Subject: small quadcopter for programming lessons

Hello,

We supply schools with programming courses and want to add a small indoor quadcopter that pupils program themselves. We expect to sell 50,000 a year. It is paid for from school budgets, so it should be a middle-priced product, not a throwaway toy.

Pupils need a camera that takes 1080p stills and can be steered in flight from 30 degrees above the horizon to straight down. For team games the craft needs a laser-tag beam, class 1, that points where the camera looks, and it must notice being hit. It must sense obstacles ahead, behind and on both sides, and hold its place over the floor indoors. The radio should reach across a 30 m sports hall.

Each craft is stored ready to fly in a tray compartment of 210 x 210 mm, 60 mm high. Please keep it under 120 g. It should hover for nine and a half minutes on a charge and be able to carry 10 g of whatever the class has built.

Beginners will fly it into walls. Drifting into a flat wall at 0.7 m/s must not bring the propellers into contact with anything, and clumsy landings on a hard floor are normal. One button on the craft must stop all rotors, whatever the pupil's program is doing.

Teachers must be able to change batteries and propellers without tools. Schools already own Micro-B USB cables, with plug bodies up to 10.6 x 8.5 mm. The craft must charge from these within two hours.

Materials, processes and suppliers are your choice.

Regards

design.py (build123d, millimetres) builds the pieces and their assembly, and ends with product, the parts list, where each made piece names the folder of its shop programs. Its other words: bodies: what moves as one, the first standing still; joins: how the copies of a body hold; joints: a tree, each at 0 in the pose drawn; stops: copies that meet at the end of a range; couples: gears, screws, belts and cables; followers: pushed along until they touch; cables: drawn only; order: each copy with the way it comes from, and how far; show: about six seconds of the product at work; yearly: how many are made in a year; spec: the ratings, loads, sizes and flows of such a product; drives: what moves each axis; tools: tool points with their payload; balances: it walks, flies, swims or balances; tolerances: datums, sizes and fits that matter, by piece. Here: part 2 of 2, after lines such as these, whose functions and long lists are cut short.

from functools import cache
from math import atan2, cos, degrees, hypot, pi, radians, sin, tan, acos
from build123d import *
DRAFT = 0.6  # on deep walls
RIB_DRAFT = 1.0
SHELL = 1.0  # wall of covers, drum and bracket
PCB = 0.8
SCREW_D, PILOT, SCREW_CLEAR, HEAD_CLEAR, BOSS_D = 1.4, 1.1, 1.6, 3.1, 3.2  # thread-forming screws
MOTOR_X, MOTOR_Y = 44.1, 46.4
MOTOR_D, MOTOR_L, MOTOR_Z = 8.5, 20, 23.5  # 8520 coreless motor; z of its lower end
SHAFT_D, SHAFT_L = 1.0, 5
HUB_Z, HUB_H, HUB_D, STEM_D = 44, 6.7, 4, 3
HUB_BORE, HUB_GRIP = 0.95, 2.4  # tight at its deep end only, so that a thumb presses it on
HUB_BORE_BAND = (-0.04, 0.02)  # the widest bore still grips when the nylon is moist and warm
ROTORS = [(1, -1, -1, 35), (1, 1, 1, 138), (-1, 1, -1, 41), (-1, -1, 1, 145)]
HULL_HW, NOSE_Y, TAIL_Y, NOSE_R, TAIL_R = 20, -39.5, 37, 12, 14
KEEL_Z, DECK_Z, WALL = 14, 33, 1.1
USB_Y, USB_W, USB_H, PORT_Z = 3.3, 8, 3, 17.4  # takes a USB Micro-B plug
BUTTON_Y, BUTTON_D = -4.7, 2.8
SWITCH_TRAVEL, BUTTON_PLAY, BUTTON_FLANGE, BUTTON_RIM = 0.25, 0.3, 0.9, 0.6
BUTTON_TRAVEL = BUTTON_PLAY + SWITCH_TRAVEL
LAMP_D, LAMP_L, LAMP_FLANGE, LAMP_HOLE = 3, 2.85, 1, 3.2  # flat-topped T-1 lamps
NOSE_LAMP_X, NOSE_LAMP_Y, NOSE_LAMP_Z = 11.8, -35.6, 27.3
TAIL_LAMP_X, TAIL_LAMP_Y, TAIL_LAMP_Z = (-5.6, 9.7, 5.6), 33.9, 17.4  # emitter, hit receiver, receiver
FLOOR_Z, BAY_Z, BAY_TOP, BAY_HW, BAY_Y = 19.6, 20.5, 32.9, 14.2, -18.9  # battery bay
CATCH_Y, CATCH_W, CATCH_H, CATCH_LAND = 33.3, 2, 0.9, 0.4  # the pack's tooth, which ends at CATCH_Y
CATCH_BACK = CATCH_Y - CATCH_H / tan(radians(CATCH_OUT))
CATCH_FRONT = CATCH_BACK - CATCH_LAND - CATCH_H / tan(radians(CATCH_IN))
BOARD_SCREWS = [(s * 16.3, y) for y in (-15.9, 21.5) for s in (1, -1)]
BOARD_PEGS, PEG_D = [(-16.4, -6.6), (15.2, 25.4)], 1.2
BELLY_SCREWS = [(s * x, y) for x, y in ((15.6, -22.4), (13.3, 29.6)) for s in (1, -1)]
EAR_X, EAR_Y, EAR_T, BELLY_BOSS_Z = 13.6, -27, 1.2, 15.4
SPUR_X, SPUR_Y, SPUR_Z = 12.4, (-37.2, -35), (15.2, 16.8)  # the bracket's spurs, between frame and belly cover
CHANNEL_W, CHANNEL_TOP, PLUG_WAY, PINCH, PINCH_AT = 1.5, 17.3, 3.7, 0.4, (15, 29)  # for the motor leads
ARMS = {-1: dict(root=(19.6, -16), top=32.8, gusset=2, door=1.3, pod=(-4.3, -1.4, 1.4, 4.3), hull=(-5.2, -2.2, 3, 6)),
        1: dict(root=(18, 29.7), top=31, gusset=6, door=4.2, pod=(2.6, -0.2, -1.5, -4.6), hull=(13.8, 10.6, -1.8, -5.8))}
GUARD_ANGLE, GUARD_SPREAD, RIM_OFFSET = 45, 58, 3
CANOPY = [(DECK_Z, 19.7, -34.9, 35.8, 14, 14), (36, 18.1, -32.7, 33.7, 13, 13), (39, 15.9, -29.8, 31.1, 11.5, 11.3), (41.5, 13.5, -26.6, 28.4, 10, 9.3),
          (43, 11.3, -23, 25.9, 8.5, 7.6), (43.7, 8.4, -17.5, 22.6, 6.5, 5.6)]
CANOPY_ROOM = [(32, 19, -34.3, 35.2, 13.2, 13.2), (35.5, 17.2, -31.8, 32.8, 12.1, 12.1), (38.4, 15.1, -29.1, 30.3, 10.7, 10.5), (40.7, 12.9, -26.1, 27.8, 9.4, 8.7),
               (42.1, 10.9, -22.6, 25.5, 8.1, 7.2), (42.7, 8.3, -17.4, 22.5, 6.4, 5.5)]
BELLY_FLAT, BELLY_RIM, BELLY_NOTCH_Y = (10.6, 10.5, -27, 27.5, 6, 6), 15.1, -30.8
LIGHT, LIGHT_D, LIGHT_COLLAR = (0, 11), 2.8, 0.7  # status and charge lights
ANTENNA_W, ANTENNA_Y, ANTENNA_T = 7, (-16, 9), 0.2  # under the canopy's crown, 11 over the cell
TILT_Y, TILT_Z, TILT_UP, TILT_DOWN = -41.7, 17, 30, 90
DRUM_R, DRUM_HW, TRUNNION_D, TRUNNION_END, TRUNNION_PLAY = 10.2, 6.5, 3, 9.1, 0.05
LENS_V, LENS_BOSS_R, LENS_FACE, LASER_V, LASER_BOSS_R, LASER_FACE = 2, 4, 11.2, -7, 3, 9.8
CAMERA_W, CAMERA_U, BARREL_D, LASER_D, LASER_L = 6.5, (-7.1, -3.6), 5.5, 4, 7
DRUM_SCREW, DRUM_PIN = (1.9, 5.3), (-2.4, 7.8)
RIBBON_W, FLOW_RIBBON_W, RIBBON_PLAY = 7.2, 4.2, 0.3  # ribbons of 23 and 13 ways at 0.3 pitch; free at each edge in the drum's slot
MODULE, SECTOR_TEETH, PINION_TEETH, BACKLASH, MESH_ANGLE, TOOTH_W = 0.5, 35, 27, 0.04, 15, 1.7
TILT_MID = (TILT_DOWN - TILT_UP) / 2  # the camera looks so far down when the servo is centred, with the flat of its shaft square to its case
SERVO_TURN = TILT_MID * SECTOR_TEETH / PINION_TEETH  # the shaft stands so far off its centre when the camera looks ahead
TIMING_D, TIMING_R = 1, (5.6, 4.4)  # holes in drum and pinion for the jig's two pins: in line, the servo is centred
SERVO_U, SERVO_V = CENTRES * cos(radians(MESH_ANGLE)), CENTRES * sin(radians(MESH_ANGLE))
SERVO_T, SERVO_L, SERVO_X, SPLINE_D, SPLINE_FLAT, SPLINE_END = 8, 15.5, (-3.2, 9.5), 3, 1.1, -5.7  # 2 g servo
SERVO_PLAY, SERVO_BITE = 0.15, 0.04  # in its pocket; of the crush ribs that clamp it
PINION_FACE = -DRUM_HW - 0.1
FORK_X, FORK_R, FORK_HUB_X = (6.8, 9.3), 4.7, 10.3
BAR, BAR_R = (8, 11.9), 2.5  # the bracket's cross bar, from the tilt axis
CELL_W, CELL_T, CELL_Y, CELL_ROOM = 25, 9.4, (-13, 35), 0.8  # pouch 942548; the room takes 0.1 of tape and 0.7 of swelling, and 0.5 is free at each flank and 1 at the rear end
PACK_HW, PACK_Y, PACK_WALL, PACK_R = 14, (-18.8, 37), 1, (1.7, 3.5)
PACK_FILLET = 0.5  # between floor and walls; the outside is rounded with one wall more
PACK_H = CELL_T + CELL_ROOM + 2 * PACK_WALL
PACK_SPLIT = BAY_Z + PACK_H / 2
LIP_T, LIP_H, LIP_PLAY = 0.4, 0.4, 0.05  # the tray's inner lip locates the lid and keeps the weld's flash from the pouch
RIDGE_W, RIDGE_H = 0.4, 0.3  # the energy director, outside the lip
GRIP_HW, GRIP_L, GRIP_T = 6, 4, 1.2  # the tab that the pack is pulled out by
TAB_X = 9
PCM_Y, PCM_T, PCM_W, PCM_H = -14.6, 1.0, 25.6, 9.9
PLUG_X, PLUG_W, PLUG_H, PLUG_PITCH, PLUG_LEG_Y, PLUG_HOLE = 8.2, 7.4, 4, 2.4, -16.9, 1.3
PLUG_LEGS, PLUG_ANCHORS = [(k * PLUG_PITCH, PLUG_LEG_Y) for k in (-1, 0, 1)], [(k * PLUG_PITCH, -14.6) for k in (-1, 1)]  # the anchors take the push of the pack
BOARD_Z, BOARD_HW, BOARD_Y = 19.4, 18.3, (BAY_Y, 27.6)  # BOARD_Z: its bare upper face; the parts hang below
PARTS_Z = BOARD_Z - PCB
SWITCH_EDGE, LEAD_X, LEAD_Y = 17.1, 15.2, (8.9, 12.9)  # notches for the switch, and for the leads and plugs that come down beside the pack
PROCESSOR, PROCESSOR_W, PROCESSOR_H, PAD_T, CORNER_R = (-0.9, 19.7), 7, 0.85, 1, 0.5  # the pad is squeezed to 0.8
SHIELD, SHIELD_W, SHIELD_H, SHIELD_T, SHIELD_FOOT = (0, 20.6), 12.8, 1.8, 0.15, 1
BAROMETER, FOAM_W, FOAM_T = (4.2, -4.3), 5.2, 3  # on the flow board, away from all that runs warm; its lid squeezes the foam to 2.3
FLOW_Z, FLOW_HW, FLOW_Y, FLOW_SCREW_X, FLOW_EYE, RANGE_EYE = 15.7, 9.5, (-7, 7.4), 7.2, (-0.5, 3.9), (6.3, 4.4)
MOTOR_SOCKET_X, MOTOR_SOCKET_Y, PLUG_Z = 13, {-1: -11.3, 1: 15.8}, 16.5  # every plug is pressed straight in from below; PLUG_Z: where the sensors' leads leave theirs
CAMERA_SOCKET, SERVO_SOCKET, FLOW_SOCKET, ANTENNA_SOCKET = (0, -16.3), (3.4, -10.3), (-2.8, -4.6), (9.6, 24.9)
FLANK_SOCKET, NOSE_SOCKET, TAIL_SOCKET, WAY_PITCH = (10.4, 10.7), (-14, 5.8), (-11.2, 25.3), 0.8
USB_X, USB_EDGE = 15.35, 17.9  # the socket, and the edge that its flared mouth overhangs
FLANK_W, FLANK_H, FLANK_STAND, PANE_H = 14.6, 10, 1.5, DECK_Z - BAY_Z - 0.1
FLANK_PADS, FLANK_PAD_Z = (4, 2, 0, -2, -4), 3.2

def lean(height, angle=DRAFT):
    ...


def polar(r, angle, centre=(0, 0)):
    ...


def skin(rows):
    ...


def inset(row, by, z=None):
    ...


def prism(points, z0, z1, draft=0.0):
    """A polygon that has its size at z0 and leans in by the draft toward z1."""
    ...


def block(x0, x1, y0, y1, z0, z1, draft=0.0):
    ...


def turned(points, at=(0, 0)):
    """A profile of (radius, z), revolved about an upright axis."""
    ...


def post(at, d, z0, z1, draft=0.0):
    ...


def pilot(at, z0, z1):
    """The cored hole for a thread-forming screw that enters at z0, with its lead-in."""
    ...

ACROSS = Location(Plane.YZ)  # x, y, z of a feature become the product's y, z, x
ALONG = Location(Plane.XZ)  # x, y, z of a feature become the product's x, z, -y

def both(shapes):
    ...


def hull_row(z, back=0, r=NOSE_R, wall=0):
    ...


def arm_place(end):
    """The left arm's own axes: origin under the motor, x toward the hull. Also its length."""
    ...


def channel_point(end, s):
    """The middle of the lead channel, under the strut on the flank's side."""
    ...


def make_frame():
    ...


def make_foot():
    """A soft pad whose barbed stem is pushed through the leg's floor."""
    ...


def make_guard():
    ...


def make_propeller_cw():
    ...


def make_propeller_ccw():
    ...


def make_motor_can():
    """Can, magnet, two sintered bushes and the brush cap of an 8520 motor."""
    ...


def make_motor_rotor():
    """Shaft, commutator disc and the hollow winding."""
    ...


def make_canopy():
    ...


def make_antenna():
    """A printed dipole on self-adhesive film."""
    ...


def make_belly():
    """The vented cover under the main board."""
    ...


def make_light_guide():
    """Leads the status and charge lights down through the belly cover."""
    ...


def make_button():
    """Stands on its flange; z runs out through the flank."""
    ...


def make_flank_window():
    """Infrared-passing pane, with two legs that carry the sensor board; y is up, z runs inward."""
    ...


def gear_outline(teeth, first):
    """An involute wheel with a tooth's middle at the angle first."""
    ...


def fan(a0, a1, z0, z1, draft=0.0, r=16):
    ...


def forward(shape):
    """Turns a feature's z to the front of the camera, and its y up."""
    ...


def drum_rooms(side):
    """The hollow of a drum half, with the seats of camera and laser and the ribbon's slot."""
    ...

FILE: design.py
def drum_recess():
    return post(DRUM_SCREW, HEAD_CLEAR, -SHELL, -DRUM_HW, -RIB_DRAFT)


def drum_half(side):
    with BuildPart() as half:
        add(post((0, 0), 2 * DRUM_R, 0, side * DRUM_HW, RIB_DRAFT))
        fillet(half.edges().filter_by(GeomType.CIRCLE).sort_by(Axis.Z)[-1 if side > 0 else 0], 0.5)
        # the bosses of lens and laser, and the web between them
        boss = lambda r, face, v: forward(turned([(0, 2), (r, 2), (r, face - 0.6), (r - 0.5, face - 0.07), (1, face), (0, face)], (0, v)))
        web = forward(prism([(-3.5, LENS_V), (3.5, LENS_V), (2.5, LASER_V), (-2.5, LASER_V)], 2, LASER_FACE + 0.5)) & post((-0.7, 0), 2 * DRUM_R + 0.1, 0, side * DRUM_HW, RIB_DRAFT)
        add([boss(LENS_BOSS_R, LENS_FACE, LENS_V), boss(LASER_BOSS_R, LASER_FACE, LASER_V), web])
        add(block(-20, 20, -20, 20, 0, -side * 10), mode=Mode.SUBTRACT)
        add(turned([(0, side * 6), (2.5, side * 6), (2.5, side * (FORK_X[0] - 0.15)), (TRUNNION_D / 2, side * (FORK_X[0] - 0.15)), (TRUNNION_D / 2, side * (TRUNNION_END - 0.3)),
                    (TRUNNION_D / 2 - 0.3, side * TRUNNION_END), (0, side * TRUNNION_END)]))
        add(drum_rooms(side), mode=Mode.SUBTRACT)
        inner = side * (DRUM_HW - SHELL)
        # a stepped rib keeps the camera square and forward
        add([block(CAMERA_U[0], CAMERA_U[1] + 1, LENS_V - 0.5, LENS_V + 0.5, inner, side * (CAMERA_W / 2 + 0.1)), block(CAMERA_U[1] + 0.1, CAMERA_U[1] + 1, LENS_V - 0.5, LENS_V + 0.5, inner, side * 2.6)])
        if side > 0:
            rib = block(hypot(*DRUM_PIN) - 0.8, DRUM_R - 0.8, -0.7, 0.7, inner, 0, DRAFT).rotate(Axis.Z, degrees(atan2(DRUM_PIN[1], DRUM_PIN[0])))
            add([post(DRUM_SCREW, BOSS_D + 0.2, inner, 0, RIB_DRAFT), rib, turned([(0, 0), (0.6, 0), (0.6, -1.2), (0.35, -1.5), (0, -1.5)], DRUM_PIN)])
            add(pilot(DRUM_SCREW, 0, 4), mode=Mode.SUBTRACT)
        else:
            tie = block(hypot(*DRUM_SCREW), DRUM_R - 0.8, -2.2, 2.2, inner, 0, RIB_DRAFT).rotate(Axis.Z, degrees(atan2(DRUM_SCREW[1], DRUM_SCREW[0])))
            add([post(DRUM_SCREW, HEAD_CLEAR + 2, inner, 0, RIB_DRAFT), tie, post(DRUM_PIN, BOSS_D + 0.1, inner, 0, RIB_DRAFT)])
            add([drum_recess(), post(DRUM_SCREW, SCREW_CLEAR, 0, -SHELL), post(DRUM_PIN, 1.3, 0, -3.5), post(polar(TIMING_R[0], MESH_ANGLE - TILT_MID), TIMING_D, -4, -DRUM_HW)], mode=Mode.SUBTRACT)
            # the toothed sector in the hidden edge
            wheel = Solid.extrude(gear_outline(SECTOR_TEETH, MESH_ANGLE).translate((0, 0, TOOTH_W - DRUM_HW)), (0, 0, -3))
            pitch = 360 / SECTOR_TEETH
            add(fan(MESH_ANGLE - 11.5 * pitch, MESH_ANGLE + 5.5 * pitch, TOOTH_W - DRUM_HW, -DRUM_HW - 1) - wheel, mode=Mode.SUBTRACT)
    return half.part


@cache
def make_drum_left():
    return drum_half(1)


@cache
def make_drum_right():
    return drum_half(-1)


def make_camera():
    with BuildPart() as camera:
        add(block(*CAMERA_U, LENS_V - CAMERA_W / 2, LENS_V + CAMERA_W / 2, -CAMERA_W / 2, CAMERA_W / 2))
        add(forward(turned([(0, 7), (BARREL_D / 2, 7), (BARREL_D / 2, LENS_FACE - 1), (1.8, LENS_FACE - 1), (1.2, LENS_FACE - 0.6), (0, LENS_FACE - 0.45)], (0, LENS_V))))
    return camera.part


def make_laser():
    with BuildPart() as laser:
        add(forward(post((0, LASER_V), LASER_D, LASER_FACE - 1 - LASER_L, LASER_FACE - 1)))
    return laser.part


def servo_box(grow, z0, z1, draft=0.0):
    t = SERVO_T / 2 + grow
    return block(SERVO_U - t, SERVO_U + t, SERVO_V - t, SERVO_V - SERVO_T / 2 + SERVO_L + grow, z0, z1, draft)


def servo_rib(angle, along, z0, z1):
    """A crush rib that enters at z0, on the face of the servo that looks toward that angle, so far along it."""
    half = (SERVO_L if angle % 180 else SERVO_T) / 2
    crest, root, way = half - SERVO_BITE, half + SERVO_PLAY + 0.2, 1 if z1 > z0 else -1
    rib = prism([(crest, along - 0.2), (root, along - 0.6), (root, along + 0.6), (crest, along + 0.2)], z0, z1)
    lead_in = prism([(root, z0), (root, z1), (crest - 0.1, z1), (crest - 0.1, z0 + 0.8 * way)], -10, 10).moved(ALONG)
    return (rib & lead_in).moved(Location((SERVO_U, SERVO_V + (SERVO_L - SERVO_T) / 2, 0), angle))


def make_servo_case():
    with BuildPart() as case:
        add(servo_box(0, *SERVO_X))
        fillet(case.edges().filter_by(Axis.Z), 0.8)
        add(post((SERVO_U, SERVO_V), SPLINE_D + 0.06, SERVO_X[0], SERVO_X[0] + 4), mode=Mode.SUBTRACT)
    return case.part


def spline_shape(grow, z0, z1):
    return post((0, 0), SPLINE_D + 2 * grow, z0, z1) - block(SPLINE_FLAT + grow, 3, -3, 3, SERVO_X[0] - 0.1, -10).rotate(Axis.Z, SERVO_TURN)


def make_servo_output():
    with BuildPart() as output:
        add(spline_shape(0, SERVO_X[0] + 4, SPLINE_END))
        add(post((0, 0), PILOT, SPLINE_END, SPLINE_END + 4), mode=Mode.SUBTRACT)
    return output.part


def make_pinion():
    """Sits on the flat of the servo's shaft."""
    face = PINION_FACE
    with BuildPart() as pinion:
        extrude(gear_outline(PINION_TEETH, MESH_ANGLE + 180 + 180 / PINION_TEETH).translate((0, 0, face)), amount=TOOTH_W - 0.1, dir=(0, 0, 1))
        tip, end = MODULE * (PINION_TEETH / 2 + 1), face + TOOTH_W - 0.1
        add(turned([(tip - 0.6, end), (tip + 0.2, end), (tip + 0.2, end - 0.4)]), mode=Mode.SUBTRACT)  # leads the teeth into mesh
        add(post((0, 0), SPLINE_D + 2.2, face, SERVO_X[0] - 0.2, RIB_DRAFT))
        add([spline_shape(0.02, SERVO_X[0] - 0.1, SPLINE_END), post((0, 0), SCREW_CLEAR, face, SPLINE_END), post(polar(TIMING_R[1], MESH_ANGLE + 180 + SERVO_TURN), TIMING_D, face, end)], mode=Mode.SUBTRACT)
    return pinion.part


def fork_arm(side):
    """The arm from the pivot up to the cross bar."""
    way, span = degrees(atan2(BAR[1], BAR[0])), hypot(*BAR)
    turn = degrees(acos((FORK_R - BAR_R) / span))
    with BuildPart() as arm:
        with BuildSketch(Plane.XY.offset(side * FORK_X[0])):
            Circle(FORK_R)
            with Locations(BAR):
                Circle(BAR_R)
            Polygon(polar(FORK_R, way - turn), polar(BAR_R, way - turn, BAR), polar(BAR_R, way + turn, BAR), polar(FORK_R, way + turn), align=None)
        extrude(amount=side * (FORK_X[1] - FORK_X[0]))
        fillet(arm.edges().group_by(Axis.Z)[-1 if side > 0 else 0], 0.4)
        add(turned([(0, side * FORK_X[0]), (FORK_R + 0.1, side * FORK_X[0]), (FORK_R, side * (FORK_HUB_X - 0.6)), (FORK_R - 0.6, side * FORK_HUB_X), (0, side * FORK_HUB_X)]))
    return arm.part


def bracket_ear(side, root):
    """Screwed under the frame's floor through an open slot."""
    u, v = EAR_Y - TILT_Y, FLOOR_Z - TILT_Z
    ear = block(u - 2.3, u + 2.3, v - EAR_T - 0.03, v + 0.03, side * root, side * (EAR_X + 1.7), DRAFT)
    slot = block(u - SCREW_CLEAR / 2, u + SCREW_CLEAR / 2, v - 3, v + 3, side * (EAR_X - SCREW_CLEAR / 2), side * (EAR_X + 3))
    return ear - slot


def bracket_spur(side):
    """Takes a knock on the camera into the frame or the belly cover."""
    (u0, u1), (v0, v1) = [y - TILT_Y for y in SPUR_Y], [z - TILT_Z for z in SPUR_Z]
    return [block(FORK_R - 1.5, u1, v0, 2.5, side * FORK_X[0], side * (FORK_X[1] - 0.5)), block(u0, u1, v0, v1, side * (FORK_X[1] - 0.5), side * SPUR_X, DRAFT)]


def bracket_bore(side):
    r = TRUNNION_D / 2 + TRUNNION_PLAY
    return turned([(0, side * FORK_X[0]), (r + 0.3, side * FORK_X[0]), (r, side * (FORK_X[0] + 0.3)), (r, side * (TRUNNION_END + 0.15)), (0, side * (TRUNNION_END + 0.15))])


def servo_pocket():
    return servo_box(SERVO_PLAY, FORK_X[0], SERVO_X[1])


def bracket_recess():
    return post(BAR, HEAD_CLEAR, -FORK_X[0] - EAR_T, -FORK_X[1])


def bracket_web(z0, z1):
    return prism([(2.5, 1), (SERVO_U - SERVO_T / 2 - 0.5, SERVO_V - 2), (SERVO_U - SERVO_T / 2 - 0.5, BAR[1] + 2), (BAR[0], BAR[1] + 2)], z0, z1)


@cache
def make_bracket_left():
    back = SERVO_X[1] + SHELL
    with BuildPart() as bracket:
        add(servo_box(SHELL + SERVO_PLAY - 0.05, FORK_X[0], back, RIB_DRAFT))  # the servo's pocket
        fillet(bracket.edges().group_by(Axis.Z)[1], 1.5)
        add([fork_arm(1), bracket_web(FORK_X[0], FORK_X[0] + 1.2), bracket_ear(1, back), *bracket_spur(1)])
        add(post(BAR, BOSS_D + 0.2, FORK_X[0], -FORK_X[0], DRAFT))  # cross bar
        add([servo_pocket(), bracket_bore(1), pilot(BAR, -FORK_X[0], 4 - FORK_X[0])], mode=Mode.SUBTRACT)
        add([servo_rib(angle, s * along, FORK_X[0], SERVO_X[1]) for angle, along in ((0, 5.5), (90, 2), (180, 5.5), (270, 2)) for s in (1, -1)])
    return bracket.part


@cache
def make_bracket_right():
    plate = SHELL - FORK_X[1]
    with BuildPart() as bracket:
        add(servo_box(SHELL + 0.15, plate, -FORK_X[1]))
        # a cap over the servo's upper end, with a rib that presses it home
        top = SERVO_V - SERVO_T / 2 + SERVO_L
        cap = servo_box(SHELL + 0.15, plate, SERVO_X[0] + 2, DRAFT) - servo_box(SERVO_PLAY - 0.05, plate, SERVO_X[0] + 2, -DRAFT)
        add(cap & block(0, 30, top - 3.6, 30, plate, 0, DRAFT))
        add(block(SERVO_U - 0.55, SERVO_U + 0.55, top - 3, top + 0.5, plate, SERVO_X[0] + SERVO_BITE, DRAFT))
        add([servo_rib(angle, along, SERVO_X[0] + 2, plate) for angle, along in ((0, 5.5), (90, 2), (90, -2), (180, -5.5))])
        add([fork_arm(-1), bracket_web(plate, -FORK_X[1]), bracket_ear(-1, FORK_X[1]), *bracket_spur(-1)])
        add([bracket_bore(-1), post(BAR, SCREW_CLEAR, -FORK_X[0], -FORK_X[1]), bracket_recess()], mode=Mode.SUBTRACT)
    return bracket.part


# ---------------------------------------------------------------- battery
PACK_RIM = (PACK_SPLIT, PACK_HW, *PACK_Y, *PACK_R)


def pack_mouth(side):
    return block(PLUG_X - PLUG_W / 2 - 0.1, PLUG_X + PLUG_W / 2 + 0.1, PACK_Y[0] - 1, PACK_Y[0] + 2, PACK_SPLIT, PACK_SPLIT + side * (PLUG_H / 2 + 0.1))


def pack_room(side):
    """The hollow of a half and its opening for the socket; in the lid, also the rebate for the tray's lip."""
    deep, rebate = PACK_H / 2 - PACK_WALL, inset(PACK_RIM, PACK_WALL - LIP_T - LIP_PLAY)
    hollow = skin([inset(PACK_RIM, PACK_WALL), inset(PACK_RIM, PACK_WALL + lean(deep), PACK_SPLIT + side * deep)])
    rooms = [hollow.fillet(PACK_FILLET, hollow.edges().group_by(Axis.Z)[-1 if side > 0 else 0]), pack_mouth(side)]
    return rooms + [skin([rebate, inset(rebate, 0.02, PACK_SPLIT + LIP_H + 0.1)])] * (side > 0)


def rim_ring(middle, foot, crest, height):
    """A ring on the tray's rim, so far in from its outside."""
    outer, inner = (skin([inset(PACK_RIM, middle + s * foot / 2), inset(PACK_RIM, middle + s * crest / 2, PACK_SPLIT + height)]) for s in (-1, 1))
    return outer - inner - pack_mouth(1)


def pack_half(side):
    floor = PACK_SPLIT + side * (PACK_H / 2 - PACK_WALL)
    with BuildPart() as half:
        add(skin([PACK_RIM, inset(PACK_RIM, lean(PACK_H / 2), PACK_SPLIT + side * PACK_H / 2)]))
        fillet(half.edges().group_by(Axis.Z)[-1 if side > 0 else 0], PACK_FILLET + PACK_WALL)
        add(pack_room(side), mode=Mode.SUBTRACT)
        inner = PACK_HW - PACK_WALL
        for y in (PCM_Y - PCM_T - 0.1 - PACK_WALL, PCM_Y + 0.1):  # slots for the protection board
            add(both([block(inner - 1, inner + 0.4, y, y + PACK_WALL, floor, PACK_SPLIT + side * 1.5)]))
        if side < 0:
            add(rim_ring(PACK_WALL - LIP_T / 2, LIP_T, LIP_T - 0.04, LIP_H))
            add(rim_ring((PACK_WALL - LIP_T - LIP_PLAY) / 2, RIDGE_W, 0.06, RIDGE_H))  # the energy director, as moulded; the horn melts it into the lid's rim
            # the tooth: its flat ramp presses the tongue down on the way in, and its steep one keeps the pack there until it is pulled
            add(prism([(CATCH_FRONT, BAY_Z), (CATCH_BACK - CATCH_LAND, BAY_Z - CATCH_H), (CATCH_BACK, BAY_Z - CATCH_H), (CATCH_Y, BAY_Z)], -CATCH_W / 2, CATCH_W / 2).moved(ACROSS))
        else:  # a tab for finger and thumb, with a bead at its end
            end = PACK_Y[1] + GRIP_L
            add([prism([(-GRIP_HW, PACK_Y[1] - 0.1), (GRIP_HW, PACK_Y[1] - 0.1), (GRIP_HW - 1, end), (1 - GRIP_HW, end)], PACK_SPLIT, PACK_SPLIT + GRIP_T),
                 block(1 - GRIP_HW, GRIP_HW - 1, end - GRIP_T, end, PACK_SPLIT + GRIP_T, PACK_SPLIT + 2 * GRIP_T, RIB_DRAFT)])
    return half.part


def make_battery_tray():
    return pack_half(-1)


def make_battery_lid():
    return pack_half(1)


def make_cell():
    with BuildPart() as cell:
        add(block(-CELL_W / 2, CELL_W / 2, *CELL_Y, 0, CELL_T))
        fillet(cell.edges().filter_by(Axis.Y) + cell.edges().group_by(Axis.Y)[-1], 1.5)
    return cell.part


def blades(grow):
    return [block(k * PLUG_PITCH - 0.25 - grow, k * PLUG_PITCH + 0.25 + grow, BAY_Y - 0.1, BAY_Y + 3 + grow, PACK_SPLIT - 1.3 - grow, PACK_SPLIT + 1.3 + grow) for k in (-1, 0, 1)]


def make_battery_socket():
    with BuildPart() as socket:
        add(block(-PLUG_W / 2, PLUG_W / 2, PACK_Y[0] + 0.1, PCM_Y - PCM_T, PACK_SPLIT - PLUG_H / 2, PACK_SPLIT + PLUG_H / 2))
        add(blades(0.01), mode=Mode.SUBTRACT)
    return socket.part


def make_battery_plug():
    with BuildPart() as plug:
        add([block(-PLUG_W / 2, PLUG_W / 2, BAY_Y - 2, BAY_Y - 0.05, BOARD_Z, PACK_SPLIT + PLUG_H / 2), block(-PLUG_W / 2, PLUG_W / 2, BAY_Y - 2, PLUG_ANCHORS[0][1] + 0.9, BOARD_Z, BAY_Z - 0.1)])
        add(blades(0))
        add([post(at, PLUG_HOLE - 0.2, BOARD_Z, PARTS_Z - 0.6) for at in PLUG_LEGS + PLUG_ANCHORS])
    return plug.part


# ---------------------------------------------------------------- boards. The main and flow boards hang parts down, so their own x is the product's -x
def board_outline():
    """The main board's corners, in the product's x and y."""
    def flank(s):
        (y0, y1), (y2, y3) = (BUTTON_Y - 2.4, BUTTON_Y + 2.4), LEAD_Y
        ports = [(BOARD_HW, y0), (SWITCH_EDGE, y0), (SWITCH_EDGE, y1), (USB_EDGE, y1), (USB_EDGE, y2)] if s > 0 else [(BOARD_HW, y2)]
        points = [(BOARD_HW - 0.8, BOARD_Y[0]), (BOARD_HW, BOARD_Y[0] + 0.8), *ports, (LEAD_X, y2), (LEAD_X, y3), (BOARD_HW, y3), (BOARD_HW, BOARD_Y[1] - 3), (BOARD_HW - 2, BOARD_Y[1])]
        return [(s * x, y) for x, y in points]
    return flank(1) + flank(-1)[::-1]


def make_main_board():
    """Screwed hard to the frame, which it stiffens; the inertial sensor's own low-pass filter takes out the rotors' hum."""
    with BuildPart() as board:
        with BuildSketch():
            Polygon(*[(-x, y) for x, y in board_outline()][::-1], align=None)
            for places, d in (([(PLUG_X + x, y) for x, y in PLUG_LEGS + PLUG_ANCHORS], PLUG_HOLE), (BOARD_SCREWS, SCREW_CLEAR), (BOARD_PEGS, PEG_D + 0.2)):
                with Locations(*[(-x, y) for x, y in places]):
                    Circle(d / 2, mode=Mode.SUBTRACT)
        extrude(amount=PCB)
        fillet([e for e in board.edges().filter_by(Axis.Z) if round(abs(e.center().X), 2) in (LEAD_X, SWITCH_EDGE)], 0.55)
    return board.part


def make_flow_board():
    with BuildPart() as board:
        with BuildSketch():
            with Locations((0, sum(FLOW_Y) / 2)):
                RectangleRounded(2 * FLOW_HW, FLOW_Y[1] - FLOW_Y[0], 1)
            with GridLocations(2 * FLOW_SCREW_X, 1, 2, 1):
                Circle(SCREW_CLEAR / 2, mode=Mode.SUBTRACT)
        extrude(amount=PCB)
    return board.part


def plain_board(w, h, t):
    with BuildPart() as board:
        with BuildSketch():
            RectangleRounded(w, h, CORNER_R)
        extrude(amount=t)
    return board.part


def make_flank_board():
    return plain_board(FLANK_W, FLANK_H, PCB)


def make_protection_board():
    return plain_board(PCM_W, PCM_H, PCM_T)


def make_thermal_pad():
    """Leads the processor's heat into the shield can, which lies over the belly's vents."""
    return plain_board(PROCESSOR_W, PROCESSOR_W, PAD_T)

def make_barometer_foam():
    """An open-cell pad in the belly cover, which keeps light and downwash from the barometer."""
    return plain_board(FOAM_W, FOAM_W, FOAM_T)


def make_processor():
    with BuildPart() as chip:
        Box(PROCESSOR_W, PROCESSOR_W, PROCESSOR_H, align=(Align.CENTER, Align.CENTER, Align.MIN))
    return chip.part


def make_shield():
    """It stands on its corners; the tracks and the antenna's feed pass under the walls between them."""
    upright = (Align.CENTER, Align.CENTER, Align.MIN)
    with BuildPart() as can:
        Box(SHIELD_W, SHIELD_W, SHIELD_H, align=upright)
        Box(SHIELD_W - 2 * SHIELD_T, SHIELD_W - 2 * SHIELD_T, SHIELD_H - SHIELD_T, align=upright, mode=Mode.SUBTRACT)
        for turn in (0, 90):
            Box(SHIELD_W, SHIELD_W - 2 * SHIELD_FOOT, 0.3, rotation=(0, 0, turn), align=upright, mode=Mode.SUBTRACT)
    return can.part


def make_flow_camera():
    with BuildPart() as camera:
        Box(5.4, 5.4, 2.4, align=(Align.CENTER, Align.CENTER, Align.MIN))
        Cylinder(2.3, 4, align=(Align.CENTER, Align.CENTER, Align.MIN))
    return camera.part


def make_switch_body():
    """Side-push tact switch; z is the way its plunger comes out."""
    with BuildPart() as body:
        add(block(-1.9, 1.9, -0.7, PARTS_Z - PORT_Z, -3.3, -SWITCH_TRAVEL - 0.35))
        add(post((0, 0), 1.06, 0, -1.5 - SWITCH_TRAVEL), mode=Mode.SUBTRACT)
    return body.part


def make_switch_plunger():
    with BuildPart() as plunger:
        Cylinder(0.5, 1.5, align=(Align.CENTER, Align.CENTER, Align.MAX))
    return plunger.part


def make_lamp():
    """A flat-topped T-1 infrared part; its flange bears at z = 0."""
    with BuildPart() as lamp:
        Cylinder(LAMP_D / 2, LAMP_L, align=(Align.CENTER, Align.CENTER, Align.MIN))
        fillet(lamp.edges().sort_by(Axis.Z)[-1], 0.7)
        Cylinder(LAMP_D / 2 + 0.4, LAMP_FLANGE, align=(Align.CENTER, Align.CENTER, Align.MAX))
    return lamp.part


def make_screw(length):
    with BuildPart() as screw:
        with BuildSketch(Plane.XZ):
            Polygon((0, -length), (0.15, -length), (SCREW_D / 2, 1.12 - length), (SCREW_D / 2, 0), (1.33, 0), (1.33, 0.6), (0.95, 1.12), (0, 1.12), align=None)
        revolve(axis=Axis.Z)
        with Locations((0, 0, 1.12)):
            Box(1.4, 0.3, 1.2, mode=Mode.SUBTRACT)
            Box(0.3, 1.4, 1.2, mode=Mode.SUBTRACT)
    return screw.part


# ---------------------------------------------------------------- places
TILT = Location((0, TILT_Y, TILT_Z)) * ACROSS
SERVO = TILT * Location((SERVO_U, SERVO_V, 0))
FLIP = Rotation(0, 180, 0)
PANE_X = hull_row(DECK_Z)[1] - WALL + 0.05
BUTTON_X = hull_row(PORT_Z + 2, wall=WALL)[1] - BUTTON_FLANGE
BUTTON = Location((BUTTON_X, BUTTON_Y, PORT_Z)) * ACROSS
SWITCH = BUTTON * Location((0, 0, -BUTTON_PLAY))


def at_motor(rotor, z, turn=0):
    return Location((rotor[0] * MOTOR_X, rotor[1] * MOTOR_Y, z), turn)


def hanging(at, z):
    return Location((*at, z)) * FLIP


def at_flank(side, x, z, outward):
    return Location(Plane((side * x, 0, z), x_dir=(0, side * outward, 0), z_dir=(side * outward, 0, 0)))


if __name__ == "__main__":
    can, rotor, screw4, lamp = make_motor_can(), make_motor_rotor(), make_screw(4), make_lamp()
    guard, foot, cw, ccw = make_guard(), make_foot(), make_propeller_cw(), make_propeller_ccw()
    pane, flank_board = make_flank_window(), make_flank_board()
    assembly = Compound(children=[
        Location() * make_frame(),  # Frame-1
        Location() * make_canopy(),  # Canopy-1
        Location((0, 0, CANOPY_ROOM[-1][0])) * make_antenna(),  # Antenna-1
        Location() * make_belly(),  # Belly cover-1
        *[at_motor(r, 0, degrees(atan2(r[1] * sin(radians(GUARD_ANGLE)), r[0] * cos(radians(GUARD_ANGLE))))) * guard for r in ROTORS],  # Guard
        *[at_motor(r, 0) * foot for r in ROTORS],  # Foot
        *[at_motor(r, MOTOR_Z) * can for r in ROTORS[0::2]],  # CW motor can
        *[at_motor(r, MOTOR_Z) * rotor for r in ROTORS[0::2]],  # CW motor rotor
        *[at_motor(r, HUB_Z, r[3]) * cw for r in ROTORS[0::2]],  # CW propeller
        *[at_motor(r, MOTOR_Z) * can for r in ROTORS[1::2]],  # CCW motor can
        *[at_motor(r, MOTOR_Z) * rotor for r in ROTORS[1::2]],  # CCW motor rotor
        *[at_motor(r, HUB_Z, r[3]) * ccw for r in ROTORS[1::2]],  # CCW propeller
        TILT * make_drum_left(),  # Drum left-1
        TILT * make_drum_right(),  # Drum right-1
        TILT * make_camera(),  # Camera module-1
        TILT * make_laser(),  # Laser module-1
        TILT * make_bracket_left(),  # Bracket left-1
        TILT * make_bracket_right(),  # Bracket right-1
        TILT * make_servo_case(),  # Servo case-1
        SERVO * make_servo_output(),  # Servo output-1
        SERVO * make_pinion(),  # Pinion-1
        TILT * Location((*DRUM_SCREW, -SHELL)) * FLIP * screw4,  # Screw-1
        SERVO * Location((0, 0, PINION_FACE)) * FLIP * screw4,  # Screw-2
        TILT * Location((*BAR, -FORK_X[0] - EAR_T)) * FLIP * screw4,  # Screw-3
        *[hanging((s * EAR_X, EAR_Y), FLOOR_Z - EAR_T + 0.01) * screw4 for s in (1, -1)],  # Screw
        *[hanging(at, BELLY_BOSS_Z - SHELL) * screw4 for at in BELLY_SCREWS],  # Screw
        *[Location((s * FLOW_SCREW_X, 0, FLOW_Z)) * screw4 for s in (1, -1)],  # Screw
        *[hanging(at, PARTS_Z) * screw4 for at in BOARD_SCREWS],  # Board screw
        hanging((0, 0), BOARD_Z) * make_main_board(),  # Main board-1
        hanging(PROCESSOR, PARTS_Z) * make_processor(),  # Video processor-1
        hanging(PROCESSOR, PARTS_Z - SHIELD_H + SHIELD_T + PAD_T) * make_thermal_pad(),  # Thermal pad-1
        hanging(SHIELD, PARTS_Z) * make_shield(),  # Shield can-1
        Location((*BAROMETER, BELLY_FLAT[0] + SHELL)) * make_barometer_foam(),  # Barometer foam-1
        Location((PLUG_X, 0, 0)) * make_battery_plug(),  # Battery plug-1
        SWITCH * make_switch_body(),  # Power switch-1
        SWITCH * make_switch_plunger(),  # Switch plunger-1
        BUTTON * make_button(),  # Power button-1
        hanging((0, 0), FLOW_Z) * make_flow_board(),  # Flow board-1
        hanging(FLOW_EYE, FLOW_Z - PCB) * make_flow_camera(),  # Flow camera-1
        Location((*LIGHT, 0)) * make_light_guide(),  # Light guide-1
        *[at_flank(s, PANE_X, BAY_Z, -1) * pane for s in (1, -1)],  # Flank window
        *[at_flank(s, PANE_X - SHELL - FLANK_STAND - PCB, BAY_Z + FLANK_H / 2, 1) * flank_board for s in (1, -1)],  # Flank board
        Location((-NOSE_LAMP_X, NOSE_LAMP_Y, NOSE_LAMP_Z), (90, 0, 0)) * lamp,  # Infrared emitter-1
        Location((TAIL_LAMP_X[0], TAIL_LAMP_Y, TAIL_LAMP_Z), (-90, 0, 0)) * lamp,  # Infrared emitter-2
        Location((NOSE_LAMP_X, NOSE_LAMP_Y, NOSE_LAMP_Z), (90, 0, 0)) * lamp,  # Infrared receiver-1
        Location((TAIL_LAMP_X[2], TAIL_LAMP_Y, TAIL_LAMP_Z), (-90, 0, 0)) * lamp,  # Infrared receiver-2
        Location((TAIL_LAMP_X[1], TAIL_LAMP_Y, TAIL_LAMP_Z), (-90, 0, 0)) * lamp,  # Hit receiver-1
        Location() * make_battery_tray(),  # Battery tray-1
        Location() * make_battery_lid(),  # Battery lid-1
        Location((0, 0, BAY_Z + PACK_WALL)) * make_cell(),  # Cell-1
        Location((0, PCM_Y, PACK_SPLIT), (90, 0, 0)) * make_protection_board(),  # Protection board-1
        Location((PLUG_X, 0, 0)) * make_battery_socket(),  # Battery socket-1
    ])

# ---------------------------------------------------------------- product
DARK, RIBBON = "#3a3b3e plastic", "#c8781e"


def made(folder, material, finish):
    return {"folder": folder, "material": material, "finish": finish}


def bought(name, finish, material, grams, **more):
    return {"bought": name, "finish": finish, "material": material, "grams": grams, **more}


CW_MOTOR, CCW_MOTOR = (f"coreless DC motor 8520, 3.8 V 11 W, 46000 rpm, 0.52 ohm, 1 mm shaft, {hand}, leads with 1.2 plug for 3 A" for hand in ("clockwise", "anticlockwise"))
SERVO_NAME = "micro servo 2 g, 15.5 x 8 x 12.7, 3.3 V 0.5 W, 180 deg, 20 mN m, with potentiometer"
SWITCH_NAME = "side-push tact switch 12 V 50 mA, 1.6 N, 0.25 travel, with return spring"

ROTOR_NAMES = ["front left", "rear left", "rear right", "front right"]
KINDS = [("CW", 1), ("CCW", 1), ("CW", 2), ("CCW", 2)]
CANS, SHAFTS, PROPS = ([f"{hand} {part}-{n}" for hand, n in KINDS] for part in ("motor can", "motor rotor", "propeller"))
LAMPS = ["Infrared emitter-1", "Infrared receiver-1", "Infrared emitter-2", "Infrared receiver-2", "Hit receiver-1"]
UP, DOWN, LEFT, RIGHT, REAR, FRONT = [0, 0, 1], [0, 0, -1], [1, 0, 0], [-1, 0, 0], [0, 1, 0], [0, -1, 0]
SERVO_Y, SERVO_Z = TILT_Y + SERVO_U, TILT_Z + SERVO_V
SERVO_LEAD_X = RIBBON_W / 2 + 1.7  # the servo's lead passes beside the camera's ribbon
# the flow board's ribbon, 50 long, lies in a loop, so that the belly cover can be laid beside the hull while it is plugged: x and y from its sockets, z
FLOW_SWERVE = -FLOW_SOCKET[0]  # it is cut with a sideways sweep that brings the loop's end to the centre line, clear of the pinion
FLOW_LOOP = [(0, -1.6, PARTS_Z - 0.5), (0, -2.8, PARTS_Z - 0.5), (0, -5, 14.5), (FLOW_SWERVE, -23.4, 14.5), (FLOW_SWERVE, -23.4, 12.5), (0, -5.4, 12.5),
             (0, -3.2, FLOW_Z - PCB - 0.5), (0, -1.6, FLOW_Z - PCB - 0.5)]


def copies(name, first, last):
    return [f"{name}-{n}" for n in range(first, last + 1)]


def put(what, way=None, travel=20):
    what = [what] if isinstance(what, str) else what
    return {"put": what, "from": way, "travel": travel} if way else {"put": what}


def lead(d, finish, corners, body="frame"):
    """A cable along straight runs, with a bend of 3.3 diameters at each corner."""
    points = [Vector(*c) for c in corners]
    ways = [(b - a).normalized() for a, b in zip(points, points[1:])]
    through = [(points[0], ways[0])]
    for corner, a, b in zip(points[1:], ways, ways[1:]):
        back = 3.3 * d * tan(radians(a.get_angle(b)) / 2)
        through += [(corner - a * back, a), (corner + b * back, b)]
    through.append((points[-1], ways[-1]))
    return {"d": d, "finish": finish, "through": [[body, [round(v, 2) for v in p], [round(v, 3) for v in w]] for p, w in through]}


def cores(d, colours, corners, step):
    """Cores that run side by side, a step apart."""
    return [lead(d, f"{colour} plastic", [Vector(*c) + Vector(*step) * (k - (len(colours) - 1) / 2) for c in corners]) for k, colour in enumerate(colours)]


def motor_leads(side, end, hand, _):
    place, length = arm_place(end)
    leads = []
    for k, colour in enumerate((("red", "blue") if hand < 0 else ("white", "black"))[::side]):
        z, turn, y = CHANNEL_TOP - 0.5 - 0.9 * k, length + ARMS[end]["door"] + 1.5, MOTOR_SOCKET_Y[end] + 0.6 - 1.2 * k
        arm = [(0.6 - 1.2 * k, 0, MOTOR_Z), (0.6 - 1.2 * k, 0, z), (5.8, 0, z), (*channel_point(end, 9.5), z), (*channel_point(end, turn), z)]
        way = [tuple((place * Location(p)).position) for p in arm] + [(MOTOR_SOCKET_X + 2.1, y, PARTS_Z - 0.9)]
        leads.append(lead(0.8, f"{colour} plastic", [(side * x, y, z) for x, y, z in way]))
    return leads


def way_x(socket, ways, k):
    """Where way k of a socket lies, counted from 0 at its +x end."""
    return socket[0] + WAY_PITCH * ((ways - 1) / 2 - k)


def sensor_leads():
    """Four looms, each with a plug of its own and one core to a contact."""
    leads, low = [], 15
    for k, colour in enumerate(("yellow", "black", "red", "white")):  # nose: the receiver on the left, the emitter on the right
        x, way, run = (NOSE_LAMP_X if k < 2 else -NOSE_LAMP_X) + 0.3 - 0.6 * (k % 2), way_x(NOSE_SOCKET, 4, k), -10.2 - 0.5 * k
        across = [(x, -19.3 - 0.5 * k, low + 0.3), (run, -19.3 - 0.5 * k, low + 0.3)] if k < 2 else [(x, -21, low + 0.3)]
        leads.append((colour, [(x, NOSE_LAMP_Y + LAMP_FLANGE, NOSE_LAMP_Z), (x, -32.6, NOSE_LAMP_Z), (x, -32.6, low + 0.6), *across,
                               (run, -12, low), (way, NOSE_SOCKET[1] - 4, low), (way, NOSE_SOCKET[1], low), (way, NOSE_SOCKET[1], PLUG_Z)]))
    for k, colour in enumerate(("blue", "black", "yellow", "black", "red", "white")):  # tail: the legs stay straight for 2.5 behind the board's edge
        x, way, y = sorted(TAIL_LAMP_X)[2 - k // 2] + 0.6 - 1.2 * (k % 2), way_x(TAIL_SOCKET, 6, k), TAIL_SOCKET[1]
        z = 13.4 + 0.4 * (k % 2)
        leads.append((colour, [(x, TAIL_LAMP_Y - LAMP_FLANGE, TAIL_LAMP_Z), (x, 29.3, TAIL_LAMP_Z), (x, 28.3, low), (x, 19 + 0.7 * k, z + 0.8), (way, 19 + 0.7 * k, z + 0.8), (way, y, z + 1), (way, y, PLUG_Z)]))
    pad, run = PANE_X - SHELL - FLANK_STAND + 0.25, LEAD_X + 1.9
    for s in (1, -1):
        for k, (colour, y) in enumerate(zip(("red", "yellow", "green", "black", "blue")[::s], sorted(FLANK_PADS)[::-1])):
            over, down, way = BAY_Z + FLANK_H + 0.2 + 0.4 * k, LEAD_Y[0] + 0.5 + 0.45 * k, way_x(FLANK_SOCKET, 5, k)
            corners = [(pad, y, BAY_Z + FLANK_H / 2 + FLANK_PAD_Z), (pad, y, over), (run, down, over), (run, down, low + 0.2), (way, FLANK_SOCKET[1] + 0.45 * (k - 2), low), (way, FLANK_SOCKET[1], PLUG_Z)]
            leads.append((colour, [(s * x, y, z) for x, y, z in corners]))
    return [lead(0.39, f"{colour} plastic", corners) for colour, corners in leads]


def antenna_lead():
    """Coaxial, with a loop under the canopy that lets it be lifted off."""
    x, y, z = LEAD_X + 0.7, LEAD_Y[1] - 0.6, CANOPY_ROOM[-1][0] - ANTENNA_T - 0.4
    return lead(0.8, "grey plastic", [(0, sum(ANTENNA_Y) / 2, z), (-6, sum(ANTENNA_Y) / 2, z), (-11, -1, 37), (-11, 20, 36), (6, 20, 36), (11, y, 36), (x, y, 35), (x, y, 14.9),
                                      (ANTENNA_SOCKET[0], 19, 15.2), (ANTENNA_SOCKET[0], ANTENNA_SOCKET[1] - 1, PARTS_Z - 1.8)])


product = {
    "name": "Programmable classroom quadcopter",
    "yearly": 50000,
    "pieces": {
        "Frame": made("frame", "PA6", DARK),
        "Canopy": made("canopy", "PC-ABS", "#f2f2f2 plastic"),
        "Belly cover": made("belly_cover", "PC-ABS", DARK),
        "Guard": made("guard", "PA6-GF30", DARK),
        "Foot": made("foot", "TPE", DARK),
        "CW propeller": made("propeller_cw", "PA6", "#ececec plastic"),
        "CCW propeller": made("propeller_ccw", "PA6", "#ececec plastic"),
        "Drum left": made("drum_left", "ABS", DARK),
        "Drum right": made("drum_right", "ABS", DARK),
        "Bracket left": made("bracket_left", "PA6", DARK),
        "Bracket right": made("bracket_right", "PA6", DARK),
        "Pinion": made("pinion", "acetal (POM)", "white plastic"),
        "Power button": made("power_button", "ABS", "black plastic"),
        "Light guide": made("light_guide", "PC", "clear"),
        "Flank window": made("flank_window", "PC", "#120c0e plastic"),
        "Battery tray": made("battery_tray", "PC-ABS V0", DARK),
        "Battery lid": made("battery_lid", "PC-ABS V0", DARK),
        "Thermal pad": made("thermal_pad", "silicone", "#8fb4d9 plastic"),
        "Barometer foam": made("barometer_foam", "foam", "black foam"),
        "Main board": made("main_board", "FR4", "green"),
        "Flow board": made("flow_board", "FR4", "green"),
        "Flank board": made("flank_board", "FR4", "green"),
        "Protection board": made("protection_board", "FR4", "green"),
        "CW motor can": bought(CW_MOTOR, "chrome", "steel", 4.2),
        "CW motor rotor": bought(CW_MOTOR, "steel", "steel", 0.8),
        "CCW motor can": bought(CCW_MOTOR, "chrome", "steel", 4.2),
        "CCW motor rotor": bought(CCW_MOTOR, "steel", "steel", 0.8),
        "Servo case": bought(SERVO_NAME, "black plastic", "ABS", 1.9),
        "Servo output": bought(SERVO_NAME, "white plastic", "acetal (POM)", 0.1),
        "Camera module": bought("camera module OV5640, 1080p, 71 deg, 2.8 V and 1.5 V, 0.3 W, with 0.3 pitch ribbon of 23 ways, 7.2 wide", "black plastic", "PC", 0.5),
        "Laser module": bought("laser module 650 nm class 1, 4 x 7, 3 V 20 mA", "brass", "brass C360", 0.4),
        "Flow camera": bought("optical flow camera module, 3.3 V 0.1 W, reflow type", "black plastic", "PC", 0.2),
        "Video processor": bought("video and 2.4 GHz radio chip ESP32-S3FH4R2, flash and memory inside, QFN 7 x 7, 3.3 V 0.8 W", "black plastic", "bakelite", 0.2),
        "Shield can": bought("RF shield can 12.8 x 12.8 x 1.8", "steel", "nickel silver", 0.3),
        "Antenna": bought("2.4 GHz film antenna 25 x 7, self-adhesive, with 0.8 coaxial lead and U.FL plug", "black plastic", "PET", 0.3),
        "Power switch": bought(SWITCH_NAME, "steel", "PA6", 0.05),
        "Switch plunger": bought(SWITCH_NAME, "black plastic", "PA6", 0.01),
        "Battery plug": bought("battery blade connector, 3 ways, 15 A, board plug", "black plastic", "PA6", 0.4),
        "Battery socket": bought("battery blade connector, 3 ways, 15 A, pack socket", "black plastic", "PA6", 0.3),
        "Cell": bought("lithium polymer pouch cell 942548, 3.8 V 1200 mAh, 15 C", "aluminium", "aluminium", 24.5),
        "Infrared emitter": bought("LED 940 nm, T-1 flat top, 1.3 V 0.03 W, with leads", "#20222c plastic", "PC", 0.08),
        "Infrared receiver": bought("light sensor, phototransistor 940 nm, T-1 flat top, with leads", "black plastic", "PC", 0.08),
        "Hit receiver": bought("light sensor, phototransistor 650 nm, T-1 flat top, with leads", "#501010 plastic", "PC", 0.08),
        "Screw": {"bought": "TAPPING 1.4x4"},
        "Board screw": {"bought": "TAPPING 1.4x4"},
    },
    "bodies": {
        "frame": ["Frame-1"],
        **{f"{name} rotor": [shaft, prop] for name, shaft, prop in zip(ROTOR_NAMES, SHAFTS, PROPS)},
        "camera": ["Drum left-1", "Drum right-1", "Camera module-1", "Laser module-1", "Screw-1"],
        "servo shaft": ["Servo output-1", "Pinion-1", "Screw-2"],
        "button": ["Power button-1"],
        "plunger": ["Switch plunger-1"],
    },
    # The pack's detent: the tongue gives 0.7 under 2.4 N, at 1% strain; the pack goes in with 3 N and out with 8 N, besides the blades' friction.
    "joins": [
        ["Canopy-1", "Frame-1", "snap"],
        ["Battery tray-1", "Frame-1", "snap"],  # a detent, pulled over by the pack's tab; the pack's slide is no joint here
        ["Battery lid-1", "Battery tray-1", "weld"],  # ultrasonic, on the tray's ridge
        ["Cell-1", "Battery tray-1", "glue"],  # double-sided tape
        *[[part, "Frame-1", "snap"] for part in copies("Guard", 1, 4) + copies("Foot", 1, 4)],
        *[[can, "Frame-1", how] for can in CANS for how in ("press", "glue")],  # rubber-toughened glue between the ribs, which loosen as the nylon takes up moisture
        *[[prop, shaft, "press"] for prop, shaft in zip(PROPS, SHAFTS)],
        *[[lamp, "Frame-1", "glue"] for lamp in LAMPS],
        *[[f"Flank board-{n}", f"Flank window-{n}", "glue"] for n in (1, 2)],
        *[[part, "Main board-1", "solder"] for part in ("Video processor-1", "Shield can-1", "Battery plug-1", "Power switch-1")],
        ["Flow camera-1", "Flow board-1", "solder"], ["Battery socket-1", "Protection board-1", "solder"],
        ["Barometer foam-1", "Belly cover-1", "glue"], ["Thermal pad-1", "Shield can-1", "glue"], ["Antenna-1", "Canopy-1", "glue"],  # all three stick by themselves
        ["Camera module-1", "Drum left-1", "glue"], ["Laser module-1", "Drum left-1", "glue"], ["Light guide-1", "Belly cover-1", "glue"],
    ],
    "joints": [
        *[{"name": f"{name} rotor", "type": "hinge", "on": "frame", "moves": f"{name} rotor", "at": [r[0] * MOTOR_X, r[1] * MOTOR_Y, MOTOR_Z + MOTOR_L], "axis": [0, 0, r[2]]}
          for name, r in zip(ROTOR_NAMES, ROTORS)],
        {"name": "camera tilt", "type": "hinge", "on": "frame", "moves": "camera", "at": [0, TILT_Y, TILT_Z], "axis": LEFT, "range": [-TILT_UP, TILT_DOWN]},
        {"name": "servo shaft", "type": "hinge", "on": "frame", "moves": "servo shaft", "at": [SERVO_X[0], SERVO_Y, SERVO_Z], "axis": LEFT},  # 180 deg between the servo's own stops, 156 used
        {"name": "power button", "type": "slide", "on": "frame", "moves": "button", "at": [HULL_HW, BUTTON_Y, PORT_Z], "axis": RIGHT, "range": [0, BUTTON_TRAVEL]},
        {"name": "power switch", "type": "slide", "on": "frame", "moves": "plunger", "at": [BUTTON_X, BUTTON_Y, PORT_Z], "axis": RIGHT, "range": [0, SWITCH_TRAVEL]},
    ],
    "stops": [{"joint": "power button", "at": 0, "between": ["Power button-1", "Frame-1"]}, {"joint": "power button", "at": BUTTON_TRAVEL, "between": ["Power button-1", "Switch plunger-1"]},
              {"joint": "power switch", "at": SWITCH_TRAVEL, "between": ["Switch plunger-1", "Power switch-1"]}],
    "followers": [{"joint": "power switch", "between": ["Switch plunger-1", "Power button-1"], "toward": -1}],
    "couples": [{"follows": "servo shaft", "drive": "camera tilt", "ratio": -SECTOR_TEETH / PINION_TEETH, "between": ["Pinion-1", "Drum right-1"]}],
    # Hover: 0.25 N a rotor at 14,800 rpm, 1.4 mN m, 1.9 A and 2.3 V; 2.1 W stay in the motor.
    # Full throttle, behind 40 milliohms of cell and contacts: 0.40 N at 18,700 rpm, 2.3 mN m and 3 A from a cell at 3.8 V; 0.37 N at 3.5 V.
    "drives": [
        *[{"joint": f"{name} rotor", "by": [can, shaft], "rated": 0.002, "peak": 0.0023, "speed": 18700 * 6} for name, can, shaft in zip(ROTOR_NAMES, CANS, SHAFTS)],
        {"joint": "camera tilt", "by": ["Servo case-1", "Servo output-1"], "rated": 0.01, "peak": 0.025, "speed": 300},
    ],
    "tools": [{"on": "Camera module-1", "at": [0, TILT_Y - LENS_FACE, TILT_Z + LENS_V], "payload_kg": 0}, {"on": "Canopy-1", "at": [0, 0, CANOPY[-1][0]], "payload_kg": 0.01}],
    "balances": True,
    # Rails: VBAT 3.8 V from the cell, through the pack's 20 A fuse, its protection (18 to 30 A) and the blade connector (15 A), 6 A hovering and 13 A at most;
    #        4.5 V stepped up from a cell of 2.8 to 4.35 V, and 3.3 V stepped down from that, 0.6 A and 1 A at most; 2.8 V and 1.5 V from it for the camera, 0.15 A;
    #        5 V from the USB port, with a damper against a live cable's ringing, to the charger, 0.9 A up to 4.35 V, only while the pack's thermistor reads 5 to 45 C. The cable leaves the rails off
    #        and feeds only the charger and the light: red shows charging, blue full. The port's data pair goes over a TVS array to the video processor, for use with the craft switched on.
    # Motors: VBAT, one low-side MOSFET and one shunt with its amplifier each, by two AWG 28 leads in the arm to a 3 A socket. The flight controller's comparators
    #        end each pulse at 3 A; a motor that stays at that limit on a low duty is blocked, and all four are stopped.
    # Servo: 3.3 V and a pulse from the video processor, by a three-core lead; its potentiometer is the tilt encoder.
    # Camera: its two rails, clock, reset and eight data lines to the video processor, by one ribbon, which also feeds the laser from 3.3 V through a MOSFET.
    # Radio: in the video processor, with its 40 MHz crystal and matching; by a coaxial lead to the antenna.
    # Flow board with the barometer: 3.3 V and I2C, by a ribbon. Flank boards: 3.3 V, I2C and shut-down, by a five-way plug each.
    # Infrared emitters (22 mA each, through a MOSFET), receivers and hit receiver: to the flight controller, by a four-way plug from the nose and a six-way from the tail.
    # Stop: the button shuts the AND gates before all four MOSFETs at once, and after half a second its own controller turns the 3.3 V rail off;
    #        neither needs the program, and a USB cable changes neither. Pull-downs then keep the gates off. There are no brakes.
    "cables": [
        *[cable for rotor in ROTORS for cable in motor_leads(*rotor)],
        *sensor_leads(),
        antenna_lead(),
        *cores(0.39, ("orange", "red", "brown"), [(SERVO_LEAD_X, SERVO_Y + SERVO_T / 2, SERVO_Z - 3), (SERVO_LEAD_X, -20.5, SERVO_Z - 3), (SERVO_LEAD_X, -18, 16.2),
                                                   (SERVO_SOCKET[0], -13.5, 15), (*SERVO_SOCKET, 15), (*SERVO_SOCKET, PLUG_Z)], (WAY_PITCH, 0, 0)),
        *[{"d": 0.2, "finish": f"{RIBBON} plastic", "through": [
            ["camera", [x * 0.9, TILT_Y + CAMERA_U[1], TILT_Z + LENS_V - 1.5], REAR], ["frame", [x, TILT_Y + 5, TILT_Z - 0.2], REAR], ["frame", [x, SERVO_Y - 4, TILT_Z - 0.5], REAR],
            ["frame", [x, SERVO_Y + 3, TILT_Z - 0.8], REAR], ["frame", [x, CAMERA_SOCKET[1] - 1.6, PARTS_Z - 0.5], REAR]]} for x in [(RIBBON_W - 0.2) * (k / 5 - 0.5) for k in range(6)]],
        *[lead(0.3, f"{colour} plastic", [(s, TILT_Y - LASER_FACE + 1 + LASER_L, TILT_Z + LASER_V + 1), (s, TILT_Y - 0.6, TILT_Z + LASER_V + 1), (s, TILT_Y - 0.9, TILT_Z - 3),
                                          (s, TILT_Y - 2, TILT_Z - 0.7), (s, TILT_Y + CAMERA_U[1], TILT_Z - 0.7)], "camera") for s, colour in ((0.6, "red"), (-0.6, "black"))],
        *cores(0.2, [RIBBON] * 4, [(FLOW_SOCKET[0] + x, FLOW_SOCKET[1] + y, z) for x, y, z in FLOW_LOOP], ((FLOW_RIBBON_W - 0.2) / 3, 0, 0)),
        *[lead(1.2, f"{colour} plastic", [(x, CELL_Y[0], PACK_SPLIT), (x, PCM_Y, PACK_SPLIT)]) for x, colour in ((TAB_X, "red"), (-TAB_X, "black"))],
    ],
    "order": [
        {"group": "drum", "steps": [put("Drum left-1"), put(["Camera module-1", "Laser module-1"], RIGHT), put("Drum right-1", RIGHT), put("Screw-1", RIGHT)]},
        {"group": "servo", "steps": [put(["Servo case-1", "Servo output-1"]), put("Pinion-1", RIGHT), put("Screw-2", RIGHT)]},
        {"group": "nose", "steps": [put("Bracket left-1"), put("@drum", RIGHT, 30), put("@servo", RIGHT, 30), put("Bracket right-1", RIGHT), put("Screw-3", RIGHT)]},
        {"group": "shield", "steps": [put("Shield can-1"), put("Thermal pad-1", UP)]},
        {"group": "board", "steps": [put("Main board-1"), put("Video processor-1", DOWN), put("@shield", DOWN), put(["Power switch-1", "Switch plunger-1"], DOWN), put("Battery plug-1", UP)]},
        {"group": "canopy", "steps": [put("Canopy-1"), put("Antenna-1", DOWN, 30)]},
        {"group": "left sensor", "steps": [put("Flank window-1"), put("Flank board-1", RIGHT, 10)]},
        {"group": "right sensor", "steps": [put("Flank window-2"), put("Flank board-2", LEFT, 10)]},
        {"group": "flow", "steps": [put("Flow board-1"), put("Flow camera-1", DOWN)]},
        {"group": "belly", "steps": [put("Belly cover-1"), put(["Light guide-1", "Barometer foam-1"], UP), put("@flow", UP), put(copies("Screw", 10, 11), UP)]},
        {"group": "protection", "steps": [put("Protection board-1"), put("Battery socket-1", FRONT)]},
        {"group": "battery", "steps": [put("Battery tray-1"), put("Cell-1", UP), put("@protection", UP), put("Battery lid-1", UP)]},
        put("Frame-1"),
        {"put": LAMPS[:2], "path": [[0, 3.2, 0], [0, 0, -30]]},
        {"put": LAMPS[2:], "path": [[0, -3.2, 0], [0, 0, -20]]},
        put("@left sensor", UP), put("@right sensor", UP),
        *[put([can, shaft], UP, 30) for can, shaft in zip(CANS, SHAFTS)],
        {"put": ["Power button-1"], "path": [[-2.4, 0, 0], [0, 0, -20]]},
        put("@board", DOWN, 30), put(copies("Board screw", 1, 4), DOWN),
        put("@nose", DOWN, 40), put(copies("Screw", 4, 5), DOWN),
        put("@canopy", UP),  # the antenna's plug is passed down beside the pack's bay; then all leads are plugged from below
        put("@belly", DOWN), put(copies("Screw", 6, 9), DOWN), put(copies("Foot", 1, 4), DOWN, 10),
        put(copies("Guard", 1, 4), UP, 35), put(PROPS, UP, 15),
        put("@battery", REAR, 70),
    ],
    "show": [
        {"move": {"power button": BUTTON_TRAVEL}, "seconds": 0.3},
        {"move": {"power button": 0}, "seconds": 0.3},
        *[{"move": {"camera tilt": tilt, **{f"{name} rotor": turn for name in ROTOR_NAMES}}, "seconds": seconds, "steady": True}
          for tilt, turn, seconds in ((-TILT_UP, 540, 1), (TILT_DOWN, 2700, 2), (TILT_DOWN, 3780, 1), (0, 5400, 1.5))],
    ],
    "tolerances": {f"{hand} propeller": {"features": [{"at": [HUB_BORE / 2, 0, MOTOR_Z + MOTOR_L + SHAFT_L - HUB_Z - HUB_GRIP / 2], "size": list(HUB_BORE_BAND)}]} for hand in ("CW", "CCW")},
    "spec": {"grams": 100, "size": [189, 193, 50], "volts": 3.8, "watts": 25, "run_hours": 0.16},
}
